**Crop-spraying quadcopter for hire fleets**

**Who needs it and why**
- An equipment hire firm wants a battery-powered quadcopter drone that sprays field crops.
- It goes to a different farm each week, is driven there in a pickup and is worked hard by people who don't own it.

**What it must do**
- Carry 50 L (50 kg) of spray liquid.
- Hover fully loaded for 0.13 h, just under 8 minutes, on one battery.
- Spray at least 12 L/min.
- Let the operator change droplet size from the remote, without changing parts.
- Hold 1.5 to 4 m above the crop over uneven ground, and warn of obstacles.

**Size and mass**
- Mass with battery and empty tank: 32 kg at most.
- Ready to fly, with propellers turning: within 3.5 m across and 3 m fore and aft.
- Packed for transport: within 1.2 × 0.9 m of load bed.

**Handling**
- Packed and unpacked by hand, without tools.
- One person swaps the battery without tools, within a minute.
- The battery runs at 66.6 V nominal, to suit the fleet's field chargers.

**Environment**
- Outdoors in sun, dust and its own drifting spray.
- Pesticide and liquid fertiliser reach every outside surface. It is rinsed after work.

**Business**
- 400 aircraft a year.
- Middle of the market: cost matters, but less than days lost to repair.
- The maker is a drone builder with its own assembly hall and general machine shop. It buys from the usual suppliers of plastics, castings, sheet metal, composites, profiles, electronics and drive units.

## Design

**What 50 kg asks of four rotors**

I start with mass. My parts add up to about 37.6 kg with the battery, so a full aircraft weighs 87.6 kg, or 859 N. That is 215 N per rotor in hover. For gusts and for braking a descent I want twice that, so each rotor is laid out for 216 N at 2,100 rpm and 432 N at 3,000 rpm. The arms, hinges and frame are sized for 432 N.

Large propellers save battery. The largest that fit the 3.5 × 3 m limit would have a radius of about 0.73 m. Their arms would be about 0.90 m long, and the packed aircraft about 1.38 m, against 1.2 m allowed. Going the other way, a 1.0 m propeller needs about 22 % more power than one of 1.22 m, since induced power goes with 1/diameter. I take 1,220 mm. With the motors 1,710 mm apart across and 1,340 mm fore and aft, neighbouring discs clear by 1,340 − 1,220 = 120 mm.

The shaft needs 11 N m in hover and 20 N m at the peak. A direct-drive outrunner of 60 rpm/V would idle near 4,000 rpm on 66.6 V, which leaves room above 3,000. The peak is 20 × 314 = 6.3 kW, slightly over the motor's 6 kW rating, so it is for short bursts only. Hover takes 2.4 kW.

**Tank through the frame, battery behind it**

The simple layout hangs the tank under a closed frame. Even with the plan of my tank's shoulders, about 410 × 370 mm, a tank of 61 L brimful would be 0.42 m deep and end 0.16 m above the ground, with outlets that hang another 0.1 m below it. To keep my ground clearance the legs would have to grow by about 90 mm, which costs mass. So the frame is an open rectangle and the tank drops through it: 324 mm wide below, 410 mm at the shoulders, which lie on rubber pads along both rails. The rails' inner faces are 335 mm apart.

The tank's centre lies 52 mm ahead of the frame's middle and the battery's 211 mm behind it. Full, 50 × 52 and 10.3 × 211 kg mm nearly cancel. Empty, the rear rotors carry more.

The frame is 75 × 25 × 1.2 mm aluminium box tube, sawn and drilled, with tongued corner blocks bonded and bolted into it. At the peak, a cross member sees 432 N × (855 − 180) mm = 292 N m. Its section modulus is 4,220 mm³, which gives 69 MPa, or roughly three times that, about 207 MPa, at a hole's edge. 6061-T6 yields at 276 MPa; fatigue at the holes has still to be worked out. The corner blocks are sawn from an extrusion, so only the hinge's leaning seat, the cable window behind it and the holes are machined.

The tank is HDPE, rotationally moulded. That suits 400 a year and a hollow shape with two sumps. Its screws enter blind inserts, so no screw hole opens into the liquid.

**Arms that pass each other**

Arms that drop straight down would need no crossing, but an arm reaches 782 mm from its joint and the joint is only 615 mm above the ground. So the arms swing 120° and lie along the sides. There the front and rear arms would collide. I lean the fold pins by 8° and 5°: the front arms rise by about 200 mm at the rotor and the rear arms sink as much. The rear pair folds first. Each tube snaps into a spring clip.

The joint carries 432 × 0.71 = 307 N m. If the pin took this alone, at lugs with centres 60 mm apart, each end would see 5.1 kN, or 65 MPa of shear in 10 mm of hardened stainless steel. A hand lever with an undercut hook pulls the joint shut behind a roller, and a spring pin locks the lever. A screw takes up play. The lever is an investment casting because it combines a hook, a hub and a long curved paddle. The hinge's aluminium halves are milled.

The arm tube is carbon, 50 mm outside and 47 mm inside. At the end of the knuckle's stub it carries 432 × 0.624 = 270 N m on 2,690 mm³, or 100 MPa. The same tube in aluminium would weigh 463 g against 262 g. The motor and its controller sit on sawn lengths of two clamp profiles, so the tube needs no fittings of its own.

**Blades that hirers will break**

At 3,200 blades a year, in rough hands, I want a moulded blade on one bolt. It is solid glass-filled nylon. A solid blade 12 to 13 mm thick would have voids, so it is moulded in two shots, a core and the blade over it. At 3,000 rpm it pulls 0.2 kg × 314² × 0.26 m = 5.1 kN. The neck's 265 mm² then carries 19 MPa, and lift adds bending, which must be worked out before release, with fatigue at the neck and the bolt's eye. I estimate that flutter starts near 3,400 rpm with moist nylon. That margin is thin, and a whirl test must confirm it. As the unloaded motor could pass that speed, its controller must be set to hold it to 3,000 rpm.

**Droplets set from the remote**

Pressure nozzles set droplet size mostly by their orifice, so a large change means changing tips. A spinning disc sets it by speed. I put one under each rotor, where the downwash carries the spray into the crop. Spinning 4 L/min up to the rim of a 76 mm disc at 8,000 rpm takes 0.067 kg/s × 838 × 0.038² = 0.081 N m, and the motor is rated for 0.09. Liquid comes down a fixed pipe through the motor's hollow shaft. Two bought 8 L/min diaphragm pumps hang under the tank.

**Current, leads and hoses**

Loaded hover draws about 180 A and the rotors' peak 440 A, or 200 and 490 A once the pack is down to 60 V. The battery socket is rated for 300 A lasting and 500 A peak, so at the end of a flight its peak has almost nothing to spare. A larger socket must be chosen, or the rotors' summed current capped. Each arm's plug takes 70 and 140 A, against 44 and 109 A at the nominal voltage. A board in the rear bay, which needs heavy copper, shares out the power. The front arms' leads run inside the side rails. Hoses stay under the frame, outside both electronics bays. Between a cover's inner wall and the cross member, a gap up to 32 mm wide would let spray rise into the bay. In front the avionics deck reaches over it; at the rear two plates do, bonded to the cross member on either side of the battery. Slits of 1 to 1.5 mm remain, and about 4 mm at the two rounded corners of the battery's well. Leads and hose enter each arm through the hinge, with about 80 mm of slack in the tube where folding takes 45.

The battery slides down two guides onto a cradle and its socket. Two spring catches hold it.

**Building and repairing it**

The frame is bolted up first, then legs, braces, hinge bases, trays and electronics. Arms are built on the bench and pinned on. The tank goes in from above with its pumps already fitted, held by four screws from below. Covers, battery and propellers come last. Each cover comes off with four screws, the rear one once the battery is out. An arm tube is bonded to its knuckle, so the two are replaced together.

**Check against the brief**

- 50 L: met. The tank holds about 61 L brimful.
- 50 kg: narrowly missed on paper. Peak lift is twice the weight, but at the motors' lasting torque the rotors should lift 864 N against 859 N, a margin of only 0.5 %. The front rotors lack even that: by tank and battery alone, 50 × 52 − 10.3 × 211 = 427 kg mm puts about 0.7 % more on them. So the aircraft must lose mass or get motors with more lasting torque, and then be tested in flight.
- 0.13 h of loaded hover: 180 A × 0.13 h = 23.4 Ah of 30 Ah. To be tested in flight.
- 12 L/min: the pumps are rated for 16 L/min together. To be tested through the hoses.
- Droplet size from the remote: provided by disc speed; the spectrum is to be tested.
- Height and obstacles: a height radar, an obstacle radar and a camera are fitted. To be tested over crops.
- 32 kg empty: missed, at about 37.6 kg. The specification keeps 32 kg as the goal. I see no cheap way to shed 5.6 kg, so a question for the buyer: which comes first, 32 kg or 50 L for 0.13 h?
- Flying size: met, 2.93 × 2.56 m over the blade tips against 3.5 × 3 m.
- Packed size: arms, motors and nozzles take about 1.02 m by less than 0.8 m. The blades point outward while an arm folds and must then be turned back along it. Whether they clear everything is to be tested.
- Packing by hand: levers, pins and clips need no tools; the hand forces are to be tested. Battery in a minute: to be tested, as the pack weighs 10.3 kg.
- 66.6 V: met, 18 cells × 3.7 V. Whether the battery's contacts fit the fleet's chargers isn't shown; the buyer must name their connector.
- Sun: the covers are ASA and the tank is UV-stabilised HDPE; the nylon's ageing is to be tested.
- Spray, dust and rinsing: missed. The power connectors are sealed, both boards are to be coated with polyurethane lacquer after soldering, with their contacts masked (not in the model yet), and the gaps under the covers are closed but for the slits, which need foam strips. How the metals stand up to fertiliser is to be tested. But the covers are open where the arms leave. These openings need rubber seals, both round the corner blocks and round the leads that pass down through them. Their shape has to be worked out: they must fit the leaning hinges, let the leads slide as an arm folds and let the covers lift off. Then the whole is to be tested.
- Cost: not costed.

The weak spots are my own trades for mass. The landing loops have no rubber feet. In 25 × 1 mm tube I estimate that they would yield in a loaded touchdown above about 0.6 m/s, which is low for a hire fleet. So their wall is 2 mm, for 0.8 kg more. That makes them 1.77 times as stiff and as strong, so they take at least 1.77 times the energy, or 0.6 × √1.77 = 0.8 m/s. The flight controller must be set to touch down at 0.5 m/s at most, under manual control too; this has still to be done. A drop test must confirm the loops and their collars, also on one foot first. On average only about 0.5 kg more would take the motors past their lasting torque, and the front pair has nothing left, so the arms' seals need mass saved elsewhere or stronger motors. The corner blocks need a load test at the hinge seat. And with four rotors, a failed motor brings the aircraft down. So the flight controller must keep it inside a mapped boundary, farther from people than it can travel while falling. That distance is still missing. It has to be worked out from the aircraft's speed and height, the wind and how long the rotors run on, and some field edges will go unsprayed.

The model below has neither the arms' seals nor the boundary yet. Both hold up release, and so does the buyer's choice on mass.

design.py (build123d, millimetres) builds the pieces and their assembly, and ends with product, the parts list, where each made piece names the folder of its shop programs. Its other words: bodies: what moves as one, the first standing still; joins: how the copies of a body hold; joints: a tree, each at 0 in the pose drawn; stops: copies that meet at the end of a range; cables: drawn only; order: each copy with the way it comes from, and how far; show: about six seconds of the product at work; carries: the load of its use; yearly: how many are made in a year; spec: the ratings, loads, sizes and flows of such a product; drives: what moves each axis; tools: tool points with their payload; balances: it walks, flies, swims or balances. Part 1 of 4:

FILE: design.py
"""Agricultural spraying quadcopter with a 50 L tank. The nose points to -y."""
import math
from collections import namedtuple
from functools import cache

from build123d import *


# ---- Layout
MOTOR_X, MOTOR_Y, ARM_Z = 855, 670, 615
ARM_ANGLE, ARM_LENGTH = 30, 710  # off the x axis; from the hinge's joint face to the rotor axis
FOLD = 120
HINGE_PITCH, HINGE_ROLL = 8, 5  # lean of the fold pins: front arms rise and rear arms sink as they fold
BLADE_ANGLES = {"front right": 50, "rear right": -48, "rear left": 53, "front left": -46}

# ---- Frame
RAIL_W, RAIL_H, RAIL_WALL, RAIL_EDGE = 25, 75, 1.2, 1
RAIL_X, RAIL_END = 180, 250
CROSS_Y, CROSS_END = 303, 148
FRAME_TOP, FRAME_BOTTOM = ARM_Z + RAIL_H / 2, ARM_Z - RAIL_H / 2
TONGUE, TONGUE_PLAY, BOLT_IN, BOLT_Z, CABLE_WAY = 30, 0.4, 25, 22, 16  # corner tongues inside the box tubes
CORNER_H, CORNER_WEB, TONGUE_ROOT, TONGUE_WALL = RAIL_H - 2 * RAIL_WALL - TONGUE_PLAY, 3.8, 2.8, 2.2
RIVET_NUT_D, RIVET_NUT_L = 7, 11
TANK_SCREWS_Y, CRADLE_SCREWS_Y, SLEEVE_D, SLEEVE_WALL, WIDE_WASHER_T = (-140, 76), (178, 214), 9, 1, 1.2
TRAY_SCREWS_X, DECK_SCREW_X = (-100, -30, 30, 100), 45
BLANKS_Y, BLANK_Z, BLANK_D = (-20, 24, 68), 7, 5  # plugged holes for accessories, in the rails' sides
TEE_X, TEES_Y, TEE_Z, TEE_PORT, TEE_LUG, TEE_LUG_T = 192, (-228, 127), 559, 20, 14, 3  # the hose tees hang under the right rail

# ---- Holders for the folded arms, and the battery's guides
HOLDER_Y, GUIDE_Y, HOLDER_BOLT, HOLDER_WALL, HOLDER_W, HOLDER_FOOT = -140, 160, 19, 2, 22, 50
ARM_CLIP_BASE, ARM_CLIP_FOOT, ARM_CLIP_T, ARM_CLIP_W, ARM_CLIP_MOUTH, PILOT_D = 6.5, 16, 1, 16, 36, 3.1
GUIDE_X, GUIDE_PLAY, CATCH_Z = 120.5, 0.5, 668
# Index plungers: their thread, the body's threaded length, its hexagon, the pin and its stroke, and the knob
Plunger = namedtuple("Plunger", "thread pitch length flats hexagon pin stroke knob knob_l")
DETENT, CATCH = Plunger(6, 1, 12, 6, 4.5, 3, 3.5, 12, 10), Plunger(10, 1, 17, 12, 5, 5, 5, 21, 22)

# ---- Landing gear
LEG_D, LEG_WALL, LEG_BEND, LEG_X, LEG_Y, LEG_TOP, LEG_KNEE = 25, 2, 50, 178, 307, 650, 496
FOOT_X, FOOT_TOE, FOOT_HEEL, ARCH_Y, ARCH_Z = 254, 362, 205, 130, 150
DRAIN_Y, DRAIN_D = 270, 3  # under each foot
BRACE_Z, BRACE_D, BRACE_WALL, BRACE_SHORT = 208, 20, 1, 15
CLAMP_WALL, CLAMP_GAP, CLAMP_LEG, CLAMP_BRACE, CLAMP_BOSS, CLAMP_SCREWS = 3, 0.6, 35, 46, 10, [(25.5, 19.5), (19.5, -19.5)]
COLLAR_D, COLLAR_H = 54, 76

# ---- Arm hinge: x along the arm, y toward the side to which it folds
HINGE_H, BASE_L, BASE_SIDE, PIN_Y, PIN_D, LUG_R, LUG_GAP = 72, 28, -30, 36, 10, 11, 48
BASE_SCREWS, BASE_SEAT = [(-19, z) for z in (-25, 25)], 7  # sunk in the joint face, on the lock's side
FORK_SCREWS = [(26, z) for z in (-18, 18)]  # on the fork's floor, where the lugs pull
BASE_WINDOW, HOOK_SLOT_X = [(y, z, 6.5) for y, z in ((-22, -18), (22, -18), (22, 18), (-22, 18))], 2.5 - BASE_L
BUSH_D, BUSH_L, BUSH_FLANGE, TONGUE_H = 12, 12, 1, 45.9
LOCK_Y, LOCK_SIDE, LOCK_H, ROLLER_X, ROLLER_D, DOWEL_D, DOWEL_HOLE, DOWEL_L = -40, -48, 34, -11, 10, 6, 5.98, 32
LEVER_X, LEVER_T, LEVER_HUB, LEVER_SLOT, LEVER_END, LEVER_LIFT, PADDLE_Y, PADDLE_T, PADDLE_FLARE = 20, 8, 12, 13.2, 120, 24, -26.5, 2.2, 12
HOOK_FLANK, HOOK_UNDERCUT, HOOK_LEAD = 5.5, 0.14, 2
DETENT_X, DETENT_SEAT, DETENT_HOLE, ADJUSTER_AT, ADJUSTER_L = 7, 16.4, 3.5, (-29.5, 12), 8
BOSS_D, BOSS_END, FLANGE_T, THROAT_D = 60, LEVER_X + 9, 10, 41
TONGUE_EAR, SLOT_FLOOR, HOOK_ROOM_X, HOOK_ROOM_Y = 21, LOCK_Y + 9.5, 12, -17
LUG_REBATE = [(-20, 21), (8, 21, 8), (17, 30), (60, 30), (60, 60), (-20, 60)]  # room for the base's lugs
STUB_D, STUB_END, STUB_ROOT, STUB_EDGE, ARM_BOLT_X, ARM_BOLT_HOLE = 46.8, 86, 1, 0.8, 66, 5.1  # the knuckle's stub inside the arm's tube

# ---- Arm, measured from the joint face and up from the tube's axis
TUBE_D, TUBE_BORE, TUBE_L, TUBE_FROM = 50, 47, 750, BOSS_END + STUB_ROOT
SADDLE_TOP, SADDLE_W, SADDLE_WALL, SADDLE_PLATE, SADDLE_GAP, SADDLE_EAR, SADDLE_SCREW_Y, CAP_EAR, CAP_PAD = 31, 72, 2, 3, 1, 6, 31, 3, 33
MOTOR_SCREW_X, MOTOR_CLAMP_X, MOTOR_SADDLE_L, MOTOR_CAP_L, CAP_GROOVE = 24, (-13, 13), 60, 76, (4.2, 9.6)
SADDLE_PIN_X, SADDLE_PIN_D, SADDLE_PIN_L = -20, 4, 10  # sets the rotor upright on the tube
ESC_X, ESC_SCREW_X, ESC_SADDLE_L, ESC_FROM, ESC_TO, ESC_W, ESC_H, ESC_LEADS_D = 565, 14, 40, 520, 640, 74, 40, 18
ESC_CAP_L, PHASE_X, PHASE_Y, PHASE_Z = 36, 50, (-12, 0, 12), 13
MOTOR_D, MOTOR_H, STATOR_D, STATOR_H, STATOR_Z, SHAFT_D, PILOT_H = 120, 67, 111, 22, 30, 15, 3
HUB_SCREW, HUB_FOOT_D, HUB_FOOT_H, HUB_PLATE, HUB_BLOCK, HUB_W, HUB_LID, HUB_BORE = 11, 40, 8, 5, 18, 36, 4, 20
BLADE_BUSH_D, BLADE_WASHER_T, BLADE_WASHER_D, BLADE_BOLT_HOLE, BUSH_EDGE, BLADE_FOLD = 12, 1, 32, 8.2, 0.3, 100

# ---- Nozzle, measured down from the tube's axis
NOZZLE_X, MOUNT_SCREW_X, MOUNT_END, MOUNT_H, MOUNT_FLANGE, MOUNT_RIM_D = 722, 29, 39, 56, 3, 48
STALK_D, STALK_WALL, STALK_TOP, STALK_END = 20, 1, -23, -220
ADAPTER_TOP, BODY_TOP, BODY_END, BODY_D, BODY_BORE, BODY_FLOOR = -194, -222, -270, 36, 28, 3
RING_D, RING_H, RING_THREAD, SPIGOT_L = 42, 11, 1.5, 8
SHROUD_D, SHROUD_END, SHROUD_H, DISC_D, UPPER_DISC_D, DISC_Z, DISC_T, VANE_H, VANE_R, DISC_PIN_D = 82, -285, 33, 76, 68, -286, 2, 3, 21, 2
PIPE_D, PIPE_WALL, PIPE_TOP, SPINDLE_D, SPINDLE_PITCH, DISC_HUB, WIRE_R = 5, 0.5, -210, 8, 0.75, 16, 6.9

# ---- Tank
TANK_WALL, TANK_ROUND = 2.8, 10
TANK_BOTTOM, TANK_SHOULDER, TANK_ROOF, TANK_BROW = 250, FRAME_TOP + 3.5, 822, 797
TANK_HEAD = [(205, 104), (168, 132), (-168, 132), (-205, 104), (-205, -157), (-135, -240), (135, -240), (205, -157)]
TANK_BELLY = [(162, 96), (135, 118), (-135, 118), (-162, 96), (-162, -192), (-125, -222), (125, -222), (162, -192)]
TANK_KNEE, TANK_BEVEL = -28, 24  # where the roof starts to fall toward the nose; its edge
GRIP_Y, GRIP_TOP, GRIP_X = (-103, 50), 700, 184
FLUTE_Y, FLUTE_R, FLUTE_DEPTH = -60, 90, 6
CHIN_Z, CHIN_SLOPE = 288, 20  # the front wall steps back above the floor
RIDGE_W, RIDGE_Y, RIDGE_H, RIDGE_LEAN = 60, (-184, 92), 42, 18  # stiffens the floor and parts the two sumps
FILLER_AT, FILLER_TILT, FILLER_PAD, FILLER_HOLE = (101, -112, 837), 23, 128, 104
VENT_AT, VENT_HOLE, BREATHER_D, RELIEF_D, RELIEF_R = (-78, -42, 826), 50, 10, 2.5, 9
OUTLET_X, OUTLET_Y = 95, -52
Neck = namedtuple("Neck", "hole flange neck thread pitch height screwed")
FILLER_NECK, VENT_NECK = Neck(FILLER_HOLE, 120, 109, 114, 3, 44, 16), Neck(VENT_HOLE, 68, 55, 60, 3, 28, 13)
NECK_FLANGE, CAP_WALL, CAP_RELIEF, SEAL_LEDGE, SEAL_T, SEAL_GAP, FILLER_CAP_H, FILLER_CAP_RIBS, VENT_CAP_H, VENT_CAP_RIBS = 4, 3, 6, 2, 2.5, 2, 28, 24, 27, 16
INSERT_D, INSERT_L, INSERT_END, PAD_Y, PAD_T, LEVEL_AT, LEVEL_D = 8, 13, 2.5, (-160, 100), 4, (-85, -170), 12
PLATE_T, PLATE_SCREWS, PUMP_X, PUMP_Y, PUMP_SCREWS = 2, [*((x, y) for x in (-88, 88) for y in (14, 88)), (-45, -142), (45, -142)], 38, 25, [(-18, 12), (18, 12), (0, 74)]
METER_Y, METER_SCREW_X, STRIP_Y, STRIP_SCREW_X, STRIP_SOCKETS = -110, 22, 140, 80, (-56, -28, 0, 28, 56)

# ---- Covers, drawn facing -y
COVER_WALL, COVER_DRAFT, COVER_RIM, COVER_EAVE = 2, 1, 574, 672
COVER_PLAN = [(207, -255), (-207, -255), (-207, -331), (-157, -403), (157, -403), (207, -331)]
FRONT_DECK, REAR_DECK, COVER_SLOPE, TAIL_Y, TAIL_SLOPE = 722, 694, 52, -345, 20
NOSE_PLAN = [(56, -278), (-56, -278), (-64, -395), (-52, -420), (52, -420), (64, -395)]
NOSE_TOP, CROWN_TOP, CROWN_Y = 753, 765, -312
DOME_X, DOME_Y, DOME_D, DOME_RISE = 156, -303, 38, 22
ARM_NOTCH_Y, ARM_NOTCH_TOP, COVER_FOOT_X = -353, 669, 194
WELL_X, WELL_Y = 130, -288  # the battery's well in the rear cover

# ---- Bays, drawn facing -y
SHEET, TAB_W, TAB_H, CLINCH_HOLE = 1.2, 24, 20, {3: 4.2, 4: 5.4}
BOARD_Y, BOARD_L, BOARD_W, BOARD_R, BOARD_T, BOARD_HOLES, STANDOFF_H = -356, 180, 70, 3, 1.6, [(0, -26), (0, 30), *((x, y) for x in (-85, 85) for y in (-30, 30))], 8
LEAD_WAY, GROMMET_HOLE = (132, -328), 18
MODULE_X, MODULE_Y, MODULE_SCREW_Y, RADIO_ANTENNAS = 84, -312, 40, [(-124, -293), (-124, -315)]
BRACKET_T, BRACKET_W, BRACKET_Y, BRACKET_END = 2, 84, -290, 410
RADAR_Z, RADAR_SCREWS, CAMERA_Z, CAMERA_SCREW_X, CLIP_X, CLIP_SCREW_Y = 447, [(x, z) for x in (-28, 28) for z in (-24, 24)], 530, 16, 28, 19
BATTERY_W, BATTERY_Y, BATTERY_BOTTOM, BATTERY_TOP, HANDLE_GAP, CRADLE_Y, CRADLE_BEND = 252, (138, 284), 305, 684, 36, (166, 232), 82
CRADLE_T, CRADLE_HOLE, RUNNER_H = 1.5, 40, 12
SOCKET_TOP, SOCKET_NECK, SOCKET_Y, GASKET_W, GASKET_T, GASKET_GAP = REAR_DECK + 3, (33, 12), 12, 6, 4, 2.5  # the neck's half sizes, and its place behind the cross member's middle
VOLTS, BATTERY_POLES, STUDS_X, ARM_PLUGS = 66.6, [(-22, 20), (22, 20)], (-8, 8), [(x, y) for x in (-56, 56) for y in (13.5, -13.5)]  # on the power board
STUD_PINS, STUD_HOLE, STUD_BLOCK = [(2.54 * x, 2.54 * y) for x in range(-5, 6) for y in range(-2, 3)], 1.5, (16, 8)  # press-fit power element with two M8 studs, and its half sizes
PLUG_POLES, PLUG_TAIL, PLUG_HOLE, PLUG_L, PLUG_W, PLUG_H = 14, 6, 5, 54, 26, 12  # AS150U
SOCKET_ROW, POWER_BOARD_T = -17, 3.2
POWER_SOCKETS = {name: (x, SOCKET_ROW) for name, x in (("right arm", -39), ("battery", -27), ("left arm", -15), ("trunk", 17), ("sensors", 31), ("pumps", 45))}
HUB_SOCKETS = {name: (x, SOCKET_ROW) for name, x in (("left arm", -70), ("radio", -56), ("controller", -41), ("receiver", -26), ("right arm", -11), ("trunk", 13), ("payload", 27),
                                                     ("height", 40), ("radar", 55), ("camera", 70))}

# ---- Propeller: radius, leading edge, chord, thickness, pitch angle. Thick and nose-heavy sections keep flutter above 3,400 rpm.
PROP_RADIUS, BLADE_PIVOT, BLADE_ROOT_D, BLADE_ROOT_T, SHANK_W, SHANK_L = 610, 38, 34, 13, 32, 28
BLADE_ROWS = [(50, 13, 28, 11.5, 0), (66, 15.5, 35, 12, 0), (95, 18, 42, 11.2, 6), (130, 22, 58, 10, 12), (168, 27, 76, 9.4, 13), (215, 27, 73, 8.6, 13), (280, 25, 66, 7.7, 12.5),
              (360, 23, 58, 6.6, 11.5), (440, 20, 50, 5.3, 10.5), (520, 18, 43, 4.1, 9.5), (570, 16, 38, 3.1, 8.5), (595, 13, 33, 2.5, 8), (PROP_RADIUS, 7, 24, 2, 8)]
BLADE_EDGE = 0.8  # land on the leading and trailing edges
# A blade is solid, and moulded in two shots so that it has no voids: a core, which stands on pips in the second mould, and the blade over it
CORE_SHARE, CORE_INSET, CORE_ROWS, PIP_ROWS, PIPS_ALONG, PIP_D = 0.3, 3, BLADE_ROWS[:9], BLADE_ROWS[2:9:3], (0.2, 0.42), 3
# A rotor lifts 216 N at 2,100 rpm and 11 N m, and 432 N at 3,000 rpm and 20 N m. Two of the four are of the other hand, as flight needs


# ================================================================ Helpers

UP, DOWN = (0, 0, 1), (0, 0, -1)
PITCH = {2.5: 0.45, 3: 0.5, 4: 0.7, 5: 0.8, 6: 1, 8: 1.25}
CLEAR = {2.5: 2.9, 3: 3.4, 4: 4.5, 5: 5.5, 6: 6.6, 8: 9}
ON_BASE = (Align.CENTER, Align.CENTER, Align.MIN)
Bore = namedtuple("Bore", "at along d depth kind through", defaults=("drill", True))  # kind: drill, ream, tap or flat


def sin(degrees):
    return math.sin(math.radians(degrees))


def cos(degrees):
    return math.cos(math.radians(degrees))


def tan(degrees):
    return math.tan(math.radians(degrees))


def polar(radius, count, start=0):
    return [(radius * cos(start + 360 * k / count), radius * sin(start + 360 * k / count)) for k in range(count)]


def corners(x, y):
    return [(x, y), (-x, y), (-x, -y), (x, -y)]


def rod(at, along, d, length):
    return Solid.make_cylinder(d / 2, length, Plane(at, z_dir=along))


def brick(x0, x1, y0, y1, z0, z1):
    return Solid.make_box(abs(x1 - x0), abs(y1 - y0), abs(z1 - z0), Plane((min(x0, x1), min(y0, y1), min(z0, z1))))


def drill(bores):
    """Takes holes out of the part being built. A blind thread is drilled three pitches deeper."""
    tools = []
    for at, along, d, depth, kind, through in bores:
        at, along = Vector(at), Vector(along).normalized()
        tools.append(rod(at - along, along, d, depth + (1.5 if through else 1)))
        if kind == "tap" and not through:
            tools.append(rod(at, along, round(d - PITCH[d], 1), depth + 3 * PITCH[d]))
    for tool in tools:
        add(tool, mode=Mode.SUBTRACT)


def outline(points, plane=Plane.XY):
    """A face through corners (u, v) or (u, v, radius)."""
    edges, ends = [], []
    for k, corner in enumerate(points):
        before, at, after = (Vector(*points[(k + step) % len(points)][:2]) for step in (-1, 0, 1))
        if len(corner) < 3 or not corner[2]:
            ends.append((at, at))
            continue
        a, b = (before - at).normalized(), (after - at).normalized()
        half = a.get_angle(b) / 2
        reach = corner[2] / tan(half)
        ends.append((at + a * reach, at + b * reach))
        edges.append(Edge.make_three_point_arc(ends[-1][0], at + (a + b).normalized() * corner[2] * (1 / sin(half) - 1), ends[-1][1]))
    edges += [Edge.make_line(p[1], q[0]) for p, q in zip(ends, ends[1:] + ends[:1]) if (p[1] - q[0]).length > 1e-5]
    face = Face(Wire.combine(edges)[0])
    return plane * (face if face.normal_at().Z > 0 else -face)


def turned(profile):
    """A solid of revolution about z through corners (radius, z)."""
    return Solid.revolve(outline(profile, Plane.XZ), 360, Axis.Z)


def walls(plan, z, lean):
    """Planes through the sides of an anticlockwise plan at height z, leaning in upward."""
    planes = []
    for a, b in zip(plan, plan[1:] + plan[:1]):
        out = Vector(b[1] - a[1], a[0] - b[0]).normalized()
        planes.append(Plane((*a[:2], z), z_dir=out * cos(lean) + Vector(UP) * sin(lean)))
    return planes


def faceted(planes, radius=0, wall=0, above=-math.inf):
    """What lies behind all planes, one wall in, with the edges above a height rounded."""
    with BuildPart() as part:
        Box(3000, 3000, 3000)
        for plane in planes:
            split(bisect_by=plane.offset(-wall), keep=Keep.BOTTOM)
        if radius > wall:
            fillet([e for e in part.edges() if e.bounding_box().max.Z > above + 0.1], radius - wall)
    return part.part.solid()


def level(z, way=UP):
    return Plane((0, 0, z), z_dir=way)


def spot(at, way, x_dir=None):
    """A place whose z points the given way."""
    return Location(Plane(at, x_dir=x_dir, z_dir=way))


def make_tube(d, bore, length, edge=0):
    """Along z from 0, with chamfered outer edges."""
    with BuildPart() as tube:
        Cylinder(d / 2, length, align=ON_BASE)
        if edge:
            chamfer(tube.edges().filter_by(GeomType.CIRCLE), edge)
        if bore:
            Cylinder(bore / 2, length, align=ON_BASE, mode=Mode.SUBTRACT)
    return tube.part


# A sheet piece: its floor (corners, or a diameter) on z = 0, round holes (x, y, d), windows (corners), and flanges.
# A flange leaves the edge from start to end (the metal lies to its left); its holes and its own flanges are given with x outward from the bend.
Sheet = namedtuple("Sheet", "thickness floor holes windows flanges", defaults=((), (), ()))
Flange = namedtuple("Flange", "start end angle length holes flanges", defaults=((), ()))


def flange_places(flange, thickness):
    """Where a flange's bend begins and where its flat begins, and its width. The inside radius is one thickness."""
    edge = Vector(*flange.end) - Vector(*flange.start)
    root = spot((*flange.start, 0), UP, (edge.Y, -edge.X, 0))
    pivot = Pos(0, 0, 2 * thickness if flange.angle > 0 else -thickness)
    return root, root * pivot * Rot(0, -flange.angle, 0) * pivot.inverse(), edge.length


def flange_outline(flange, width):
    tip = 0 if flange.flanges else 4
    return [(0, 0), (flange.length, 0, tip), (flange.length, width, tip), (0, width)]


def folded(sheet):
    t = sheet.thickness
    with BuildPart() as part:
        floor = outline(sheet.floor) if isinstance(sheet.floor, list) else Face(Wire.make_circle(sheet.floor / 2))
        extrude(floor, t)
        for window in sheet.windows:
            extrude(outline(window), t, mode=Mode.SUBTRACT)
        holes = [(Location(), hole) for hole in sheet.holes]
        todo = [(Location(), flange) for flange in sheet.flanges]
        while todo:
            parent, flange = todo.pop()
            root, flat, width = flange_places(flange, t)
            axis = Axis((0, 0, 2 * t if flange.angle > 0 else -t), (0, -math.copysign(1, flange.angle), 0))
            add(parent * root * Solid.revolve(outline([(0, 0), (width, 0), (width, t), (0, t)], Plane.YZ), abs(flange.angle), axis))
            add(parent * flat * Solid.extrude(outline(flange_outline(flange, width)), (0, 0, t)))
            holes += [(parent * flat, hole) for hole in flange.holes]
            todo += [(parent * flat, child) for child in flange.flanges]
        for place, (x, y, d) in holes:
            add(place * rod((x, y, -0.2), UP, d, t + 0.4), mode=Mode.SUBTRACT)
    return part.part


# ================================================================ Tank

FILLER = Location(FILLER_AT, (0, FILLER_TILT, 0))
TANK_SEATS = [(side * RAIL_X, y) for side in (1, -1) for y in TANK_SCREWS_Y]
TANK_INSERTS = [*((x, y, TANK_SHOULDER) for x, y in TANK_SEATS), *((x, y, TANK_BOTTOM) for x, y in PLATE_SCREWS)]


@cache
def tank_head(wall=0):
    """The wide upper part, with its bevelled roof falling toward the nose."""
    nose_y = TANK_HEAD[5][1]
    fall = math.degrees(math.atan2(TANK_ROOF - TANK_BROW, TANK_KNEE - nose_y))
    slope = Location((0, TANK_KNEE, TANK_ROOF), (fall, 0, 0))
    front = [(x, y - TANK_KNEE) for x, y in TANK_HEAD]
    planes = [*walls(TANK_HEAD, TANK_SHOULDER + TANK_ROUND, 1), level(TANK_SHOULDER, DOWN), level(TANK_ROOF), Plane(slope),
              *walls(TANK_HEAD, TANK_ROOF - TANK_BEVEL - 4, 42)[:4], walls(TANK_HEAD, TANK_ROOF - TANK_BEVEL - 4, 42)[7],
              *(Plane(slope * p.location) for p in walls(front, -TANK_BEVEL - 8, 38)[4:7])]
    return faceted(planes, TANK_ROUND, wall)


@cache
def tank_skin(wall=0):
    """The tank as a solid; with a wall, the room inside it."""
    with BuildPart() as tank:
        chin = walls(TANK_BELLY, CHIN_Z, -CHIN_SLOPE)[5].offset((CHIN_Z - TANK_SHOULDER) * tan(1))
        add(faceted([*walls(TANK_BELLY, TANK_SHOULDER, -1), chin, level(TANK_BOTTOM, DOWN), level(TANK_SHOULDER + 60)], 14, wall))
        r, off = FLUTE_R + wall, FLUTE_R - FLUTE_DEPTH
        flutes = [Location((side * (TANK_BELLY[0][0] + off), FLUTE_Y, TANK_SHOULDER), (0, side, 0)) for side in (1, -1)]
        for flute in [*flutes, Location((0, TANK_BELLY[1][1] + off, TANK_SHOULDER), (-1, 0, 0))]:
            add(flute * turned([(0, -450), (r, -450), (r, -70), (r - 12, -20), (0, -20)]), mode=Mode.SUBTRACT)
        add(tank_head(wall))
        shoulder = tank.faces().filter_by(Axis.Z).sort_by(Axis.Z)[1]
        fillet(shoulder.inner_wires()[0].edges(), 3 + wall)
        for side in (1, -1):
            grip = [(side * x, y) for x, y in ((260, GRIP_Y[1]), (GRIP_X, GRIP_Y[1] - 4), (GRIP_X, GRIP_Y[0] + 4), (260, GRIP_Y[0]))][::side]
            add(faceted([*walls(grip, TANK_SHOULDER, 12), level(GRIP_TOP), level(600, DOWN)], 8, -wall), mode=Mode.SUBTRACT)
        ridge = [(x, RIDGE_Y[y > 0]) for x, y in corners(RIDGE_W / 2, 1)]
        add(faceted([*walls(ridge, TANK_BOTTOM, RIDGE_LEAN), level(TANK_BOTTOM + RIDGE_H), level(TANK_BOTTOM - 30, DOWN)], 10, -wall), mode=Mode.SUBTRACT)
        fillet(tank.faces().sort_by(Axis.Z)[0].inner_wires()[0].edges(), 6 - wall)
        for at in TANK_INSERTS:
            add(Pos(at) * turned([(0, -1), (INSERT_D / 2 + wall, -1), (INSERT_D / 2 + wall, INSERT_L + wall, INSERT_END + wall), (0, INSERT_L + wall)]), mode=Mode.SUBTRACT)
        add(FILLER * tank_pad(FILLER_PAD, FILLER_TILT + 4, 76, wall))
        add(Pos(VENT_AT) * tank_pad(VENT_NECK.flange + 12, 45, 16, wall))
    return tank.part.solid()


def tank_pad(d, lean, depth, wall):
    """A flat-topped cone for a neck to stand on."""
    r = d / 2 - wall * tan(45 - lean / 2)
    return turned([(0, -wall), (r, -wall, 7 - wall), (r + (depth - wall) * tan(lean), -depth), (0, -depth)])


def tank_openings(wall=TANK_WALL):
    """Cut and drilled after moulding: vent, outlets, level sensor."""
    return [Bore(VENT_AT, DOWN, VENT_HOLE, wall + 1, "flat"), *(Bore((s * OUTLET_X, OUTLET_Y, TANK_BOTTOM), UP, VENT_HOLE, wall + 1, "flat") for s in (1, -1)),
            Bore((*LEVEL_AT, TANK_BOTTOM), UP, LEVEL_D, wall + 1)]


def make_tank():
    with BuildPart() as tank:
        add(tank_skin())
        add(tank_skin(TANK_WALL), mode=Mode.SUBTRACT)
        add(FILLER * rod((0, 0, 1), DOWN, FILLER_HOLE, TANK_WALL + 2), mode=Mode.SUBTRACT)
        drill(tank_openings())
    return tank.part


def neck_profile(n):
    """A spin-welded neck, standing on z = 0 with a spigot in the tank's wall."""
    bore, start = n.hole / 2 - 2.5, n.height - n.screwed
    return [(bore, -TANK_WALL), (n.hole / 2 - 0.7, -TANK_WALL), (n.hole / 2 - 0.2, 0.5 - TANK_WALL), (n.hole / 2 - 0.2, 0), (n.flange / 2, 0), (n.flange / 2, NECK_FLANGE),
            (n.neck / 2, NECK_FLANGE), (n.neck / 2, start), (n.thread / 2, start), (n.thread / 2, n.height - 1.5), (n.thread / 2 - 1.5, n.height), (bore, n.height)]


def make_neck(n):
    with BuildPart() as neck:
        revolve(outline(neck_profile(n), Plane.XZ), Axis.Z)
    return neck.part


def make_filler_neck():
    return make_neck(FILLER_NECK)


def make_small_neck():
    return make_neck(VENT_NECK)


def cap_skin(n, height, ribs):
    """A screw cap with grip ribs, as a solid on its rim."""
    r = n.thread / 2 + CAP_WALL + 0.5
    with BuildPart() as cap:
        add(turned([(0, 0), (r, 0), (r - height * tan(1.5), height, 3), (0, height)]))
        with PolarLocations(r - 1, ribs):
            Cone(2.6, 2.1, height - 4, align=ON_BASE)
    return cap.part


def make_cap(n, height, ribs, room=None):
    """The room inside is given for the moulding, before its thread is cut."""
    r, roof = n.thread / 2, height - CAP_WALL
    with BuildPart() as cap:
        add(cap_skin(n, height, ribs))
        add(turned([(0, 0), *(room or [(r + 0.8, 0), (r, 0.8), (r, roof - SEAL_GAP), (r - SEAL_LEDGE, roof - SEAL_GAP), (r - SEAL_LEDGE, roof)]), (0, roof)]), mode=Mode.SUBTRACT)
        if n is VENT_NECK:
            drill([Bore((0, 0, height), DOWN, BREATHER_D, CAP_WALL), *(Bore((x, y, height), DOWN, RELIEF_D, CAP_WALL) for x, y in polar(RELIEF_R, 4))])  # for the breather valve
    return cap.part


def make_filler_cap():
    return make_cap(FILLER_NECK, FILLER_CAP_H, FILLER_CAP_RIBS)


def make_vent_cap():
    return make_cap(VENT_NECK, VENT_CAP_H, VENT_CAP_RIBS)


# ================================================================ Covers

@cache
def cover_skin(deck, wall=0):
    """An end cover as a solid; with a wall, the room inside it."""
    rim = level(COVER_RIM - 2 * wall, DOWN)
    low = COVER_RIM - wall
    eaves = [Plane((side * COVER_PLAN[0][0], 0, COVER_EAVE - 2), z_dir=(side * sin(COVER_SLOPE), 0, cos(COVER_SLOPE))) for side in (1, -1)]
    tail = [Plane((0, TAIL_Y, deck), z_dir=(0, -sin(TAIL_SLOPE), cos(TAIL_SLOPE)))] if deck == REAR_DECK else []
    with BuildPart() as cover:
        add(faceted([*walls(COVER_PLAN, COVER_RIM, COVER_DRAFT), rim, level(deck), *eaves, *tail], 7, wall, low))
        if deck == FRONT_DECK:
            brow = Plane((0, NOSE_PLAN[0][1], deck + 12), z_dir=(0, 1, 1))
            add(faceted([*walls(NOSE_PLAN, COVER_RIM, COVER_DRAFT), rim, level(NOSE_TOP), brow], 6, wall, low))
            crown = [(x, CROWN_Y + y) for x, y in corners(44, 20)]
            add(faceted([*walls(crown, NOSE_TOP - 8, 25), level(NOSE_TOP - 8 - 2 * wall, DOWN), level(CROWN_TOP)], 5, wall, NOSE_TOP - 8))
        else:
            add(faceted([*walls(NOSE_PLAN, COVER_RIM, COVER_DRAFT), rim, level(deck - 40)], 6, wall, low))
            well = [(WELL_X, -200), (-WELL_X, -200), (-WELL_X, WELL_Y), (WELL_X, WELL_Y)]
            add(faceted([*walls(well, FRAME_TOP, -COVER_DRAFT), level(COVER_RIM - 30, DOWN), level(deck + 30)], 8, -wall), mode=Mode.SUBTRACT)
        for side in (1, -1):
            r = DOME_D / 2 - wall
            add(Pos(side * DOME_X, DOME_Y, deck) * turned([(0, DOME_RISE - wall), (r - 4, DOME_RISE - wall, 10 - wall), (r + 3, -34 - wall), (0, -34 - wall)]))
            ridge = [(side * DOME_X + x, DOME_Y + 21 + y) for x, y in corners(19, 24)]
            add(faceted([*walls(ridge, deck - 30, 9), level(deck - 30 - 2 * wall, DOWN), level(deck + 11)], 5, wall, deck - 30))
    return cover.part.solid()


def cover_notches(deck):
    """The way out for the arms, leaving the inner wall to stand on the corner blocks; at the rear also the window for the battery's socket. Their sides lean 3 degrees or more."""
    top, y, far, seat = ARM_NOTCH_TOP, ARM_NOTCH_Y, -220, ARM_Z + CORNER_H / 2 + 0.05
    arms = Solid.extrude(outline([(y - 6, COVER_RIM - 5), (y, top, 6), (far, top), (far, COVER_RIM - 5)], Plane.YZ.offset(-250)), (500, 0, 0))
    foot = [(-COVER_FOOT_X, seat, 3), (COVER_FOOT_X, seat, 3), (COVER_FOOT_X + 2, top + 1), (-COVER_FOOT_X - 2, top + 1)]
    notches = [arms - Solid.extrude(outline(foot, Plane.XZ.offset(-far)), (0, -72 if deck == REAR_DECK else -42, 0))]
    if deck == REAR_DECK:
        window = [(x, y - CROSS_Y - SOCKET_Y, 5) for x, y in corners(*(half + 1 for half in SOCKET_NECK))]
        notches.append(Solid.extrude_taper(outline(window, level(deck - 3)), (0, 0, 4), 3.5))
    return notches


@cache
def cover_moulding(deck):
    with BuildPart() as cover:
        add(cover_skin(deck))
        add(cover_skin(deck, COVER_WALL), mode=Mode.SUBTRACT)
        for notch in cover_notches(deck):
            add(notch, mode=Mode.SUBTRACT)
    return cover.part


def cover_screws():
    """Through the skirt, into the tray's four tabs."""
    return [Bore(at.position + Plane(at).z_dir * COVER_WALL, -Plane(at).z_dir, CLEAR[4], COVER_WALL + 1) for at in tab_seats()]


def make_cover(deck):
    with BuildPart() as cover:
        add(cover_moulding(deck))
        drill(cover_screws())
    return cover.part


def make_front_cover():
    return make_cover(FRONT_DECK)


def make_rear_cover():
    return make_cover(REAR_DECK)


# ================================================================ Propeller

def blade_point(row, u, side):
    """A point of a blade section, u of the chord behind the leading edge, between the upper (1) and the lower (-1) face. The blade lies along x from its pivot."""
    radius, lead, chord, thick, pitch = row
    swell = 3.08 * math.sqrt(u) * (1 - u) ** 1.5
    high = 0.16 * chord * u * (1 - u) * min(pitch / 10, 1) + side * (BLADE_EDGE + (thick - BLADE_EDGE) * swell) / 2
    y = lead - chord * u * cos(pitch)
    return Vector(radius - BLADE_PIVOT, y, y * tan(pitch) + high)


def blade_section(row, along=(0, 0.04, 0.12, 0.25, 0.4, 0.6, 0.8, 1), share=1):
    upper, lower = ([blade_point(row, u, side) for u in along] for side in (share, -share))
    steps = list(range(len(along)))
    return Wire([Edge.make_spline(upper, parameters=steps), Edge.make_line(upper[-1], lower[-1]), Edge.make_spline(lower[::-1], parameters=steps), Edge.make_line(lower[0], upper[0])])


def core_section(row):
    """The core reaches back as far as the blade is over 5 mm thick."""
    _, _, chord, thick, _ = row
    start, end = CORE_INSET / chord, (thick + 10) / 30
    return blade_section(row, (start, (2 * start + end) / 3, (start + 2 * end) / 3, end), CORE_SHARE)


@cache
def whole_blade():
    """For a rotor that turns anticlockwise, seen from above."""
    r, half, w = BLADE_ROOT_D / 2, BLADE_ROOT_T / 2, SHANK_W / 2

    def shank(x, high):
        y = w - high * tan(1)
        return Wire.make_polygon([(x, w, 0), (x, y, high), (x, -y, high), (x, -w, 0), (x, -y, -high), (x, y, -high)])

    with BuildPart() as blade:
        add(Solid.make_loft([blade_section(row) for row in BLADE_ROWS]))
        add(Solid.make_loft([shank(0, half - 0.2), shank(r + 1, half - 0.2), shank(SHANK_L, 2.5)], ruled=True))
        add(turned([(0, -half), (r - 0.1, -half), (r, 0), (r - 0.1, half), (0, half)]))
        Cylinder(BLADE_BUSH_D / 2 + 0.12, 2 * BLADE_ROOT_T, mode=Mode.SUBTRACT)
    return blade.part


@cache
def core_with_long_pips():
    r, half = BLADE_ROOT_D / 2 - CORE_INSET, CORE_SHARE * BLADE_ROOT_T / 2
    with BuildPart() as core:
        add(Solid.make_loft([core_section(row) for row in CORE_ROWS], ruled=True))
        with BuildSketch():
            Circle(r)
            Rectangle(SHANK_L - 2, SHANK_W - 2 * CORE_INSET, align=(Align.MIN, Align.CENTER))
        extrude(amount=half, both=True)
        for row in PIP_ROWS:
            for u in PIPS_ALONG:
                add(Pos(blade_point(row, u, 0) - Vector(2 * PIP_D, 0, 0)) * turned([(0, -8), (PIP_D / 2 - 0.3, -8), (PIP_D / 2, 0), (PIP_D / 2 - 0.3, 8), (0, 8)]))
    return core.part


@cache
def make_blade_core():
    with BuildPart() as core:
        add(core_with_long_pips())
        add(whole_blade(), mode=Mode.INTERSECT)
    return core.part


@cache
def make_blade():
    with BuildPart() as blade:
        add(whole_blade())
        add(core_with_long_pips(), mode=Mode.SUBTRACT)
    return blade.part


def make_mirrored_blade_core():
    return mirror(make_blade_core(), Plane.XZ)


def make_mirrored_blade():
    return mirror(make_blade(), Plane.XZ)


HUB_GAP = BLADE_ROOT_T + 2 * BLADE_WASHER_T
BLADE_BUSH_L = HUB_GAP - 0.5  # short, so that the bolt's lock nut sets the washers' drag on the blade
HUB_SEAT = HUB_FOOT_H + HUB_PLATE
HUB_TOP = HUB_SEAT + HUB_GAP
HUB_OUTLINE = [(x, y, HUB_W / 2 - 0.5) for x, y in corners(BLADE_PIVOT + HUB_W / 2, HUB_W / 2)]
HUB_BORES = [*(Bore((x, y, HUB_TOP), DOWN, CLEAR[5], HUB_TOP) for x, y in corners(HUB_SCREW, HUB_SCREW)),
             *(Bore((s * BLADE_PIVOT, 0, HUB_SEAT), DOWN, BLADE_BOLT_HOLE, HUB_PLATE) for s in (1, -1)), Bore((0, 0, HUB_TOP), DOWN, HUB_BORE, HUB_TOP)]


@cache
def blade_clamp_blank():
    """Foot on the motor's bell, lower jaw, and the centre block that stops the folding blades."""
    with BuildPart() as clamp:
        extrude(outline([(x, y, 8) for x, y in corners(HUB_FOOT_D / 2, HUB_W / 2)]), HUB_FOOT_H)
        extrude(outline(HUB_OUTLINE, level(HUB_FOOT_H)), HUB_PLATE)
        extrude(outline(corners(HUB_BLOCK, HUB_W / 2), level(HUB_SEAT)), HUB_GAP)
    return clamp.part


def make_blade_clamp():
    with BuildPart() as clamp:
        add(blade_clamp_blank())
        drill(HUB_BORES)
    return clamp.part


BLADE_PLATE = Sheet(HUB_LID, HUB_OUTLINE, [(*b.at[:2], b.d) for b in HUB_BORES])
BLADE_WASHER = Sheet(BLADE_WASHER_T, BLADE_WASHER_D, [(0, 0, BLADE_BUSH_D + 0.3)])


def make_blade_plate():
    return folded(BLADE_PLATE)


def make_blade_washer():
    return folded(BLADE_WASHER)


def make_blade_bush():
    return make_tube(BLADE_BUSH_D, BLADE_BOLT_HOLE, BLADE_BUSH_L, BUSH_EDGE)


# ================================================================ Frame

JOINT_X, JOINT_Y = MOTOR_X - ARM_LENGTH * cos(ARM_ANGLE), MOTOR_Y - ARM_LENGTH * sin(ARM_ANGLE)
LEAN = {hand: Rot(hand * HINGE_ROLL, 0, 0) * Rot(0, hand * HINGE_PITCH, 0) for hand in (1, -1)}

RAIL_BORES = [*(Bore((RAIL_W / 2, s * (RAIL_END - BOLT_IN), z), (-1, 0, 0), CLEAR[5], RAIL_W) for s in (1, -1) for z in (BOLT_Z, -BOLT_Z)),
              *(Bore((RAIL_W / 2, middle + y, z), (-1, 0, 0), RIVET_NUT_D, RAIL_W) for middle in (HOLDER_Y, GUIDE_Y) for y, z in corners(HOLDER_BOLT, BOLT_Z)),
              *(Bore((RAIL_W / 2, y, BLANK_Z), (-1, 0, 0), BLANK_D, RAIL_W) for y in BLANKS_Y),  # all through both walls: one rail serves either side
              *(Bore((0, y, RAIL_H / 2), DOWN, SLEEVE_D + 0.1, RAIL_H) for y in TANK_SCREWS_Y),
              *(Bore((0, y, -RAIL_H / 2), UP, RIVET_NUT_D, RAIL_WALL) for y in (*CRADLE_SCREWS_Y, *(y + TEE_LUG for y in TEES_Y)))]
CROSS_BORES = [*(Bore((RAIL_W / 2, s * (CROSS_END - BOLT_IN), z), (-1, 0, 0), CLEAR[5], RAIL_W) for s in (1, -1) for z in (BOLT_Z, -BOLT_Z)),
               *(Bore((0, y, -RAIL_H / 2), UP, RIVET_NUT_D, RAIL_WALL) for y in TRAY_SCREWS_X),
               *(Bore((0, s * DECK_SCREW_X, RAIL_H / 2), DOWN, RIVET_NUT_D, RAIL_WALL) for s in (1, -1))]


def box_tube(end, bores):
    with BuildPart() as tube:
        with BuildSketch(Plane.XZ):
            RectangleRounded(RAIL_W, RAIL_H, RAIL_EDGE)
            Rectangle(RAIL_W - 2 * RAIL_WALL, RAIL_H - 2 * RAIL_WALL, mode=Mode.SUBTRACT)
        extrude(amount=end, both=True)
        drill(bores)
    return tube.part


def make_side_rail():
    return box_tube(RAIL_END, RAIL_BORES)


def make_rail_sleeve():
    """Leads a tank screw through the rail, apart from the leads that run in it"""
    return make_tube(SLEEVE_D, SLEEVE_D - 2 * SLEEVE_WALL, RAIL_H)


def make_cross_member():
    return box_tube(CROSS_END, CROSS_BORES)


# The corner block is drawn for the rear right, about the point where the tubes' centre lines cross.
CORNER_ARM = Location((JOINT_X - RAIL_X, JOINT_Y - CROSS_Y, 0), (0, 0, ARM_ANGLE)) * Rot(180, 0, 0)
CORNER_LEG, LEG_SOCKET_D, CORNER_BACK = (LEG_X - RAIL_X, LEG_Y - CROSS_Y), LEG_D + 0.4, 19.5
CORNER_WINDOW, CORNER_WINDOW_DEPTH = [(y, z, 6.5) for y, z in ((16, 19), (-13, 19), (-13, -19), (16, -19))], 19


def corner_section():
    """Outline and voids of the extrusion: two tongues, a socket for the leg, a room for the cables and a thick wall for the hinge.
    The tongues' inner walls run straight on to the socket, so that the arm's lift loads them in their own planes."""
    def arm(x, y, *radius):
        at = (CORNER_ARM * Pos(x, y)).position
        return (round(at.X, 2), round(at.Y, 2), *radius)

    w, t, v, u = RAIL_W / 2, RAIL_W / 2 - RAIL_WALL - TONGUE_PLAY / 2, RAIL_END - CROSS_Y, CROSS_END - RAIL_X
    web = w - CORNER_WEB
    outer = [(-w, v), (-t, v), (-t, v - TONGUE, 1.5), (t, v - TONGUE, 1.5), (t, v), (w, v), (w, v + 2), arm(-37, 36, 3), arm(-22, 36), arm(-22, -30), arm(-37, -30, 3),
             (-9, CORNER_BACK, 6), (-22, w, 3), (u, w), (u, t), (u - TONGUE, t, 1.5), (u - TONGUE, -t, 1.5), (u, -t), (u, -w), (-w, -w, 6)]
    room = [(-web, v + 4, 2), (10, v + 4, 2), arm(-41.5, 31.7, 1), arm(-41.5, 19.5, 1), arm(-36.5, 18.5, 1.5), arm(-36.5, -6, 3), arm(-43, -10, 2), (9.5, -7.5, 1), (3, -11, 1), (3, -17.5, 1), (-web, -17.5, 2)]
    cell = [(-17.3, -web, 2), (-17.3, web, 2), (u + 1.5, web, 2), (u + 1.5, -web, 2)]
    pocket = [(t - TONGUE_ROOT, -1), (TONGUE_ROOT - t, -1), (TONGUE_WALL - t, TONGUE_WALL - TONGUE), (t - TONGUE_WALL, TONGUE_WALL - TONGUE)]
    return outer, [room, cell, [(x, v + y, 1.5) for x, y in pocket], [(u + y, x, 1.5) for x, y in pocket]]


def corner_bores(hand):
    """Those square to the extrusion, and those square to the hinge's seat."""
    v, u, face = RAIL_END - CROSS_Y, CROSS_END - RAIL_X, Plane(CORNER_ARM * LEAN[1])
    square = [*(Bore((RAIL_W / 2 - RAIL_WALL, v - BOLT_IN, z), (-1, 0, 0), CLEAR[5], RAIL_W - 2 * RAIL_WALL) for z in (BOLT_Z, -BOLT_Z)),
              *(Bore((u - BOLT_IN, RAIL_W / 2 - RAIL_WALL, z), (0, -1, 0), CLEAR[5], RAIL_W - 2 * RAIL_WALL) for z in (BOLT_Z, -BOLT_Z)),
              *(Bore((CORNER_LEG[0], CORNER_BACK, z), (0, -1, 0), CLEAR[5], 8) for z in (BOLT_Z, -BOLT_Z)),
              *(Bore((CORNER_LEG[0], CORNER_LEG[1] - LEG_SOCKET_D / 2, z), (0, -1, 0), 5, 9, "tap") for z in (BOLT_Z, -BOLT_Z)),
              Bore((0, v - TONGUE, 0), (0, 1, 0), CABLE_WAY, TONGUE + 6)]
    flip = lambda p: (p.X, p.Y, hand * p.Z)
    return square, [Bore(flip(face.from_local_coords((-BASE_L, y, z))), flip(-face.x_dir), 6, 17 + z / 7 + 5 * (y < 0), "tap") for y, z in BASE_SCREWS + FORK_SCREWS]


def corner_extrusion():
    outer, voids = corner_section()
    with BuildPart() as bar:
        extrude(outline(outer), CORNER_H / 2, both=True)
        for void in voids:
            extrude(outline(void), CORNER_H, both=True, mode=Mode.SUBTRACT)
        with Locations(CORNER_LEG):
            Cylinder(LEG_SOCKET_D / 2, 2 * CORNER_H, mode=Mode.SUBTRACT)
    return bar.part


@cache
def corner_blank():
    seat = CORNER_ARM * LEAN[1]
    with BuildPart() as block:
        add(corner_extrusion())
        add(seat * brick(-BASE_L, 0, -60, 60, -60, 60), mode=Mode.SUBTRACT)
        add(seat * Solid.extrude(outline(CORNER_WINDOW, Plane.YZ), (-BASE_L - CORNER_WINDOW_DEPTH, 0, 0)), mode=Mode.SUBTRACT)
    return block.part


@cache
def make_corner_block():
    with BuildPart() as block:
        add(corner_blank())
        drill(sum(corner_bores(1), []))
    return block.part


def make_mirrored_corner_block():
    return mirror(make_corner_block(), Plane.XY)


FLIP, HALF_TURN = Rot(180, 0, 0), Rot(0, 0, 180)
Arm = namedtuple("Arm", "name tube hinge upright side hand spin")  # side: where it folds to; hand: right or left; spin: 1 is anticlockwise


def arm_at(name):
    hand, rear = 1 if "right" in name else -1, 1 if "rear" in name else -1
    tube = Location((hand * JOINT_X, rear * JOINT_Y, ARM_Z), (0, 0, math.degrees(math.atan2(rear * sin(ARM_ANGLE), hand * cos(ARM_ANGLE)))))
    side = -hand * rear
    turn = Location() if side > 0 else FLIP
    return Arm(name, tube, tube * turn * LEAN[hand], turn, side, hand, side)


def clip_seat(arm):
    """Where the clip for a folded arm stands on its holder, with x along the tube and z toward it."""
    hinge_pin = arm.hinge * Pos(0, PIN_Y, 0)
    tube = Plane(hinge_pin * Rot(0, 0, FOLD) * hinge_pin.inverse() * arm.tube)
    at = tube.origin + tube.x_dir * ((HOLDER_Y if "rear" in arm.name else GUIDE_Y) - tube.origin.Y) / tube.x_dir.Y
    return spot(at, (arm.hand, 0, 0), (0, tube.x_dir.Y, tube.x_dir.Z)) * Pos(0, 0, -TUBE_D / 2 - ARM_CLIP_BASE)


# Holders and guides are drawn with x away from the rail's side, y up from the rail's middle: a web with a rim, a foot, and a boss along x.
Bracket = namedtuple("Bracket", "outline seat boss_d boss_l hole_d hole_l")
HOLDER_BOLTS, FOOT_T, FOOT_H = corners(BOLT_Z, HOLDER_BOLT), 3, 60
(LOW_X, LOW_Y), (HIGH_X, HIGH_Y) = ((at.X - RAIL_X - RAIL_W / 2, at.Z - ARM_Z) for at in (clip_seat(arm_at(name)).position for name in ("rear right", "front right")))
GUIDE_REACH, CATCH_UP = RAIL_X - RAIL_W / 2 - GUIDE_X, CATCH_Z - ARM_Z
ARM_HOLDER = Bracket([(0, 35), (0, -40), (6, -70, 20), (40, -138, 14), (LOW_X, LOW_Y - 22, 5), (LOW_X, -92, 20), (54, -62, 14), (78, -34, 4), (70, -22, 4), (30, -4, 14), (20, 35, 6)],
                     (LOW_X, LOW_Y), 8, 15, PILOT_D, 13)
FRONT_HOLDER = Bracket([(0, 35), (0, -35), (14, -35, 6), (25, 30, 40), (25, HIGH_Y - 26, 20), (HIGH_X, HIGH_Y - 12, 4), (HIGH_X, HIGH_Y + 13, 4), (2, HIGH_Y - 2, 18), (2, 41, 8)],
                       (HIGH_X, HIGH_Y), 8, 15, PILOT_D, 13)
BATTERY_GUIDE = Bracket([(0, 35), (0, -35), (GUIDE_REACH, -58, 4), (GUIDE_REACH, CATCH_UP + 16, 6), (GUIDE_REACH - CATCH.length + 1, CATCH_UP + 16, 4), (GUIDE_REACH - CATCH.length + 1, 35, 4)],
                        (GUIDE_REACH, CATCH_UP), 18, CATCH.length, CATCH.thread, CATCH.length)


def bracket_core(b):
    return rod(b.seat, (-1, 0, 0), b.hole_d, b.hole_l)


def make_bracket(b):
    with BuildSketch() as pocket:
        add(outline(b.outline))
        offset(amount=-HOLDER_WALL)
    with BuildPart() as bracket:
        for way in (1, -1):
            extrude(outline([(-2, *p[1:]) if p[0] == 0 else p for p in b.outline]), way * HOLDER_W / 2, taper=1)
            extrude(Pos(0, 0, way * HOLDER_WALL / 2) * pocket.sketch, way * HOLDER_W / 2, taper=-1, mode=Mode.SUBTRACT)
            extrude(outline([(-2, -FOOT_H / 2), (FOOT_T + 0.2, -FOOT_H / 2), (FOOT_T + 0.2, FOOT_H / 2), (-2, FOOT_H / 2)]), way * HOLDER_FOOT / 2, taper=0.9)
        split(bisect_by=Plane.YZ)
        add(rod(b.seat, (-1, 0, 0), b.boss_d, b.boss_l))
        add(bracket_core(b), mode=Mode.SUBTRACT)
        drill([Bore((FOOT_T, y, z), (-1, 0, 0), CLEAR[5], FOOT_T) for y, z in HOLDER_BOLTS])
    return bracket.part


def make_arm_holder():
    return make_bracket(ARM_HOLDER)


def make_front_holder():
    return make_bracket(FRONT_HOLDER)


def make_battery_guide():
    """Runs in a groove of the battery, and carries its catch"""
    return make_bracket(BATTERY_GUIDE)


# ================================================================ Landing gear

def leg_point(z):
    """The centre of the right loop's rear leg at a height."""
    part = (LEG_KNEE - z) / (LEG_KNEE - LEG_D / 2)
    return Vector(LEG_X + (FOOT_X - LEG_X) * part, LEG_Y + (FOOT_TOE - LEG_Y) * part, z)


def loop_corners():
    half = [Vector(LEG_X, LEG_Y, LEG_TOP), leg_point(LEG_KNEE), leg_point(LEG_D / 2), Vector(FOOT_X, FOOT_HEEL, LEG_D / 2), Vector(leg_point(ARCH_Z).X, ARCH_Y, ARCH_Z)]
    return half + [Vector(p.X, -p.Y, p.Z) for p in half[::-1]]


LOOP_BORES = [*(Bore((LEG_X, s * (LEG_Y + LEG_D / 2), ARM_Z + z), (0, -s, 0), CLEAR[5], LEG_D) for s in (1, -1) for z in (BOLT_Z, -BOLT_Z)),
              *(Bore((FOOT_X, s * DRAIN_Y, 0), UP, DRAIN_D, 2 * LEG_WALL) for s in (1, -1))]

def make_landing_loop():
    points = loop_corners()
    with BuildPart() as loop:
        with BuildLine() as path:
            start = points[0]
            for before, at, after in zip(points, points[1:], points[2:]):
                a, b = (at - before).normalized(), (after - at).normalized()
                reach = LEG_BEND * tan(a.get_angle(b) / 2)
                Line(start, at - a * reach)
                start = at + b * reach
                TangentArc(at - a * reach, start, tangent=a)
            Line(start, points[-1])
        with BuildSketch(Plane(points[0], z_dir=DOWN)):
            Circle(LEG_D / 2)
            Circle(LEG_D / 2 - LEG_WALL, mode=Mode.SUBTRACT)
        sweep(path=path.line)
        drill(LOOP_BORES)
    return loop.part


def gusset(reach, height, root, thick):
    """A drafted rib along x that stands on z = 0 and dies into a wall at x = root."""
    low, high = outline([(root - 2, -thick / 2), (reach, -thick / 2), (reach, thick / 2), (root - 2, thick / 2)]), thick / 2 - height * tan(0.5)
    return Solid.make_loft([low.outer_wire(), outline([(root - 2, -high), (root, -high), (root, high), (root - 2, high)], level(height)).outer_wire()], ruled=True)


def leg_collar_skin():
    with BuildPart() as collar:
        add(turned([(0, 0), (COLLAR_D / 2, 0), (COLLAR_D / 2, 3), (15.5, 3, 1), (14.7, COLLAR_H), (0, COLLAR_H)]))
        for k in range(6):
            add(Rot(0, 0, 30 + 60 * k) * gusset(COLLAR_D / 2 - 1, COLLAR_H - 8, 14.4, 2.4))
    return collar.part


def make_leg_collar():
    """Bonded on the leg; it takes the landing load into the corner block."""
    with BuildPart() as collar:
        add(leg_collar_skin())
        Cone(LEG_D / 2 + 0.75, LEG_D / 2 + 0.05, COLLAR_H, align=ON_BASE, mode=Mode.SUBTRACT)
    return collar.part


BRACE_END = leg_point(BRACE_Z)
LEG_WAY = (leg_point(LEG_KNEE) - BRACE_END).normalized()
BRACE_L = round(2 * (BRACE_END.X - BRACE_SHORT))
LEG_SLANT = LEG_WAY.get_angle(Vector(-1, 0, 0))


def make_leg_brace():
    return make_tube(BRACE_D, BRACE_D - 2 * BRACE_WALL, BRACE_L)


def brace_clamp_skin(boss=0):
    """Half of a tee: the brace lies along x, the leg crosses it at the origin."""
    leg = Vector(cos(LEG_SLANT), sin(LEG_SLANT))
    with BuildPart() as clamp:
        add(rod(-leg * (CLAMP_LEG + 2), leg, LEG_D + 2 * CLAMP_WALL, 2 * CLAMP_LEG + 4))
        add(rod((0, 0, 0), (1, 0, 0), BRACE_D + 2 * CLAMP_WALL, CLAMP_BRACE + 2))
        web = [(0, -31), (21, -30, 6), (CLAMP_BRACE - 2, -9), (CLAMP_BRACE - 2, 9), (30, 29, 6), (6, 32)]
        extrude(outline(web), CLAMP_WALL + CLAMP_GAP / 2)
        if boss:
            with Locations(*CLAMP_SCREWS):
                Cone(4.4, 4.2, boss, align=ON_BASE)
        for way, reach in ((leg, CLAMP_LEG), (-leg, CLAMP_LEG), (Vector(1, 0), CLAMP_BRACE)):
            split(bisect_by=Plane(way * reach, z_dir=way * cos(3) + Vector(UP) * sin(3)), keep=Keep.BOTTOM)
        split(bisect_by=level(CLAMP_GAP / 2))
    return clamp.part


def brace_clamp_half(boss, hole):
    leg = Vector(cos(LEG_SLANT), sin(LEG_SLANT))
    with BuildPart() as clamp:
        add(brace_clamp_skin(boss))
        add(rod(-leg * 2 * CLAMP_LEG, leg, LEG_D, 4 * CLAMP_LEG), mode=Mode.SUBTRACT)
        add(rod((0, 0, 0), (1, 0, 0), BRACE_D, 2 * CLAMP_BRACE), mode=Mode.SUBTRACT)
        with Locations(*CLAMP_SCREWS):
            Cone(hole / 2 + 0.1, hole / 2 - 0.02, CLAMP_BOSS, align=ON_BASE, mode=Mode.SUBTRACT)
    return clamp.part


def make_brace_clamp():
    return brace_clamp_half(0, CLEAR[4])


def make_brace_clamp_mate():
    """Its bosses take thread-forming screws."""
    return mirror(brace_clamp_half(CLAMP_BOSS, 3.1), Plane.XZ)


# ================================================================ Arm hinge

FOLD_STOP = LUG_R * (1 - cos(FOLD)) / sin(FOLD)  # behind the pin, where the knuckle's flank lands when folded
BASE_BORES = [Bore((0, PIN_Y, HINGE_H / 2), DOWN, PIN_D, HINGE_H, "ream"), Bore((ROLLER_X, LOCK_Y, LOCK_H / 2), DOWN, DOWEL_HOLE, LOCK_H, "ream"),
              *(Bore((0, y, z), (-1, 0, 0), 6.2, BASE_L) for y, z in BASE_SCREWS),  # close holes, which set the arm's roll
              *(Bore((-FOLD_STOP, y, z), (-1, 0, 0), 6.2, BASE_L - FOLD_STOP) for y, z in FORK_SCREWS),
              *(Bore((0, y, z), (-1, 0, 0), 11, BASE_L - BASE_SEAT, "flat", False) for y, z in BASE_SCREWS),
              *(Bore((0, y, z), (-1, 0, 0), 11, BASE_L - 2, "flat", False) for y in (-5, 9) for z in (27, -27))]  # to save weight
ADJUSTER_BORE = Bore((0, *ADJUSTER_AT), (-1, 0, 0), 6, ADJUSTER_L + 2, "tap", False)
POCKETS_Z, BASE_FLANK = (15, -15), (Vector(-BASE_L, PIN_Y), Vector(-FOLD_STOP - 2, PIN_Y + LUG_R))  # two rows of pockets on the side of the pin
BASE_POCKETS = [Bore((BASE_FLANK[0] + BASE_FLANK[1]) / 2 + Vector(0, 0, z), (BASE_FLANK[1] - BASE_FLANK[0]).cross(Vector(UP)), 8, 2, "flat", False) for z in POCKETS_Z]


def lug_plan(side, corner):
    """A plan that runs from the joint face into the round lug about the pin."""
    with BuildSketch() as plan:
        add(outline(side))
        with Locations((0, PIN_Y)):
            Circle(LUG_R)
        fillet(plan.vertices().sort_by_distance((0, PIN_Y - LUG_R))[0], corner)
    return plan.sketch


@cache
def hinge_base_blank():
    edge, half = PIN_Y + LUG_R, LUG_GAP / 2
    with BuildPart() as base:
        plan = [(0, LOCK_SIDE, 3), (0, edge), (-FOLD_STOP - 2, edge), (-BASE_L, PIN_Y), (-BASE_L, BASE_SIDE), (ROLLER_X - 7, LOCK_SIDE, 5)]
        extrude(lug_plan(plan, 3.2), HINGE_H / 2, both=True)
        for way in (1, -1):
            add(brick(-40, 5, BASE_SIDE, -60, way * LOCK_H / 2, way * 50), mode=Mode.SUBTRACT)
        ahead = Plane.YZ.offset(20)
        extrude(outline([(15, -half, 4.2), (60, -half), (60, half), (15, half, 4.2)], ahead), -20 - FOLD_STOP, mode=Mode.SUBTRACT)  # for the knuckle's tongue
        extrude(outline(BASE_WINDOW, ahead), -60, mode=Mode.SUBTRACT)  # for the cables
        add(brick(HOOK_SLOT_X, 5, -60, -10, -LEVER_SLOT / 2, LEVER_SLOT / 2), mode=Mode.SUBTRACT)  # for the lever's hook
    return base.part


def make_hinge_base():
    with BuildPart() as base:
        add(hinge_base_blank())
        drill([*BASE_BORES, ADJUSTER_BORE, *BASE_POCKETS])
    return base.part
